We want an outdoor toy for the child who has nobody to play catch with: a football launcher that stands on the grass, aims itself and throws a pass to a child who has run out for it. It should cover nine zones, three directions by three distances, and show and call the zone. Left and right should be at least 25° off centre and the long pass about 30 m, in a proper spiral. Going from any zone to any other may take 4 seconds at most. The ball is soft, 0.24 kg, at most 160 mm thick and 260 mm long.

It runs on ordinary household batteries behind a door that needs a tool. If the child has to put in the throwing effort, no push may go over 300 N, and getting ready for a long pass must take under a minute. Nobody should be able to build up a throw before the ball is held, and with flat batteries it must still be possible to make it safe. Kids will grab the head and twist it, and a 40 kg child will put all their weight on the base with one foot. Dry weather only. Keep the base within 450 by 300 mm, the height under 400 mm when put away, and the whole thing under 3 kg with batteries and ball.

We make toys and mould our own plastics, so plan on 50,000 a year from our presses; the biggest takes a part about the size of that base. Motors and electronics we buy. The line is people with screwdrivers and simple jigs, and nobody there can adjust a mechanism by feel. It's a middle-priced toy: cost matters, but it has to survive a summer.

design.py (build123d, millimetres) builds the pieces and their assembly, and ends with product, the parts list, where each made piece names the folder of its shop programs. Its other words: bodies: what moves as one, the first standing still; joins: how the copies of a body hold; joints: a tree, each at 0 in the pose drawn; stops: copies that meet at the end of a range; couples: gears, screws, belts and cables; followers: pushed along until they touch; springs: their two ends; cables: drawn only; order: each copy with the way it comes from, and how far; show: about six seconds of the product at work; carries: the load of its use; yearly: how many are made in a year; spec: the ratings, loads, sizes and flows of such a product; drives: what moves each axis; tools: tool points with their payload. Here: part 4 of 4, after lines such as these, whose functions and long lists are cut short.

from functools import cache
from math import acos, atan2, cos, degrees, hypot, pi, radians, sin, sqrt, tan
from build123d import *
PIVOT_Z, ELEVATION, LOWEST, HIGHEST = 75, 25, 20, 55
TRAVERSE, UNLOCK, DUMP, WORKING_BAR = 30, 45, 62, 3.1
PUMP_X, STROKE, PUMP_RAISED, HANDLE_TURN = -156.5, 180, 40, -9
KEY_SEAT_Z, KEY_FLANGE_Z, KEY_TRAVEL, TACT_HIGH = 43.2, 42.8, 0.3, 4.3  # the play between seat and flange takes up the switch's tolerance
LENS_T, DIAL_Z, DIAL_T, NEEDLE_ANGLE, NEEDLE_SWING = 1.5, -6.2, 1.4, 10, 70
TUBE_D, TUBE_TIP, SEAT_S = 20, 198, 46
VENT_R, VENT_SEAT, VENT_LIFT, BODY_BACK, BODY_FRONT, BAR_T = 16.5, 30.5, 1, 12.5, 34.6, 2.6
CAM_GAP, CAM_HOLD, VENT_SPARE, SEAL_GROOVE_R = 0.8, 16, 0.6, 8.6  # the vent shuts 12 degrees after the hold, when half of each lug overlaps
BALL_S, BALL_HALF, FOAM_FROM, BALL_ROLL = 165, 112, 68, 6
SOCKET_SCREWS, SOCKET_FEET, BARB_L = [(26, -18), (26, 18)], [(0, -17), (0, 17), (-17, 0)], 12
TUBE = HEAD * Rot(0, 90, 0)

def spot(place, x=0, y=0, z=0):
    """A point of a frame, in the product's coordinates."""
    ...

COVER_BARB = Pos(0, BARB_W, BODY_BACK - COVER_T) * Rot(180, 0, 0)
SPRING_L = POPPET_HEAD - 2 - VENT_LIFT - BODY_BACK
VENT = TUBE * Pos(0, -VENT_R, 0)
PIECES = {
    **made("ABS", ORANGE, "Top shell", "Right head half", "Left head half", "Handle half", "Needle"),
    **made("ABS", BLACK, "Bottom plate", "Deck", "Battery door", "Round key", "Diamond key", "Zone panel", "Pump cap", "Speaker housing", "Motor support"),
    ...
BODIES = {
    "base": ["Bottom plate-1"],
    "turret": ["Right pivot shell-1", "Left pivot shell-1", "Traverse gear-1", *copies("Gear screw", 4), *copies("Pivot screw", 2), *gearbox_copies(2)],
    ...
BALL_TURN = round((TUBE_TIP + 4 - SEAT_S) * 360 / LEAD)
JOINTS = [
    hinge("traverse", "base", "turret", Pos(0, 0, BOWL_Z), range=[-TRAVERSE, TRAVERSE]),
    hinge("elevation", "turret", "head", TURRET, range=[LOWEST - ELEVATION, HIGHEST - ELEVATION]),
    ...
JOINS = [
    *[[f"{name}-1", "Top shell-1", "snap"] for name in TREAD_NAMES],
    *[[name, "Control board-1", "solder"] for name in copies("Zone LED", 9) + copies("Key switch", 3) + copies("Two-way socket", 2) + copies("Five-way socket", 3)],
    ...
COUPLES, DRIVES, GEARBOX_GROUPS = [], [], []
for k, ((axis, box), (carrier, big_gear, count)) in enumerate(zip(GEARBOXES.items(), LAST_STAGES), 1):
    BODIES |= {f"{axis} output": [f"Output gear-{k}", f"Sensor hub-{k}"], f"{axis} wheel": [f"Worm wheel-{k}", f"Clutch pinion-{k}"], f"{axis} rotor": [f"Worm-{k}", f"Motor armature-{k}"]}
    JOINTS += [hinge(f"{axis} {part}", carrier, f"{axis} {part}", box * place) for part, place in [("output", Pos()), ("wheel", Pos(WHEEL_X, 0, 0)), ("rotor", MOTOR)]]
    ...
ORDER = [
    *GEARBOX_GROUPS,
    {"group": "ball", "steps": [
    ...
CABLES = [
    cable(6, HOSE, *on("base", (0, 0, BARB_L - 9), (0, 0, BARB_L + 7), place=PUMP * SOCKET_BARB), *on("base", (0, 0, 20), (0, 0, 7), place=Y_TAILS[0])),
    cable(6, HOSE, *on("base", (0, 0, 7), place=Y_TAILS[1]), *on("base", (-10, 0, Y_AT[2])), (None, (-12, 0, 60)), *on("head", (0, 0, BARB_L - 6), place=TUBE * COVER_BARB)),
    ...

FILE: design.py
product = {
    "name": "Air-powered football passer",
    "yearly": 50000,
    "pieces": PIECES,
    "bodies": BODIES,
    "joins": JOINS,
    "joints": JOINTS,
    "couples": COUPLES,
    "drives": DRIVES,
    "followers": [{"joint": "vent", "between": ["Vent poppet-1", "Lock ring-1"], "toward": 1}],
    "springs": [{"copy": "Vent spring-1", "from": ["head", spot(VENT, z=BODY_BACK)], "to": ["poppet", spot(VENT, z=BODY_BACK + SPRING_L)]}],
    "stops": [{"joint": "pump.slide", "at": -PUMP_RAISED, "between": ["Handle half-1", "Pump cap-1"]}, {"joint": "pump.slide", "at": STROKE - PUMP_RAISED, "between": ["Piston-1", "Pump cap-1"]},
              {"joint": "vent", "at": VENT_LIFT, "between": ["Vent seal-1", "Valve body-1"]}, {"joint": "vent", "at": -VENT_SPARE, "between": ["Vent poppet-1", "Valve cover-1"]}],
    "cables": CABLES,
    "order": ORDER,
    "tools": [{"on": "Launch tube-1", "at": spot(TUBE, z=BALL_S), "payload_kg": 0.24}],
    "show": [{"move": {"lock": UNLOCK, "lock key": -KEY_TRAVEL}, "seconds": 0.7}, {"move": {"pump.slide": STROKE - PUMP_RAISED, "lock key": 0}, "seconds": 0.6},
             {"move": {"pump.slide": -PUMP_RAISED, "needle": -45}, "seconds": 0.6},
             {"move": {"traverse": -TRAVERSE, "elevation": 10}, "seconds": 1}, {"move": {"traverse": 25, "elevation": HIGHEST - ELEVATION}, "seconds": 1.4},
             {"move": {"traverse": 10, "elevation": 20}, "seconds": 0.6}, {"move": {"lock": 0}, "seconds": 0.7},
             {"move": {"throw": BALL_TURN, "needle": NEEDLE_SWING - NEEDLE_ANGLE}, "seconds": 0.4}],
    "carries": [{"on": ["Left toe tread-1", "Left heel tread-1"], "newtons": 400}],
    "spec": {
        "grams": 2300,
        "volts": 6,
        "loads": [{"in": "Canister-1", "bar": WORKING_BAR}, {"in": "Barrel-1", "bar": WORKING_BAR}],
        "flows": [{"of": "air", "bar": WORKING_BAR, "in": spot(TUBE * COVER_BARB, z=BARB_L - 1), "out": spot(TUBE, z=TUBE_TIP - 1), "bore": 2}],
    },
}
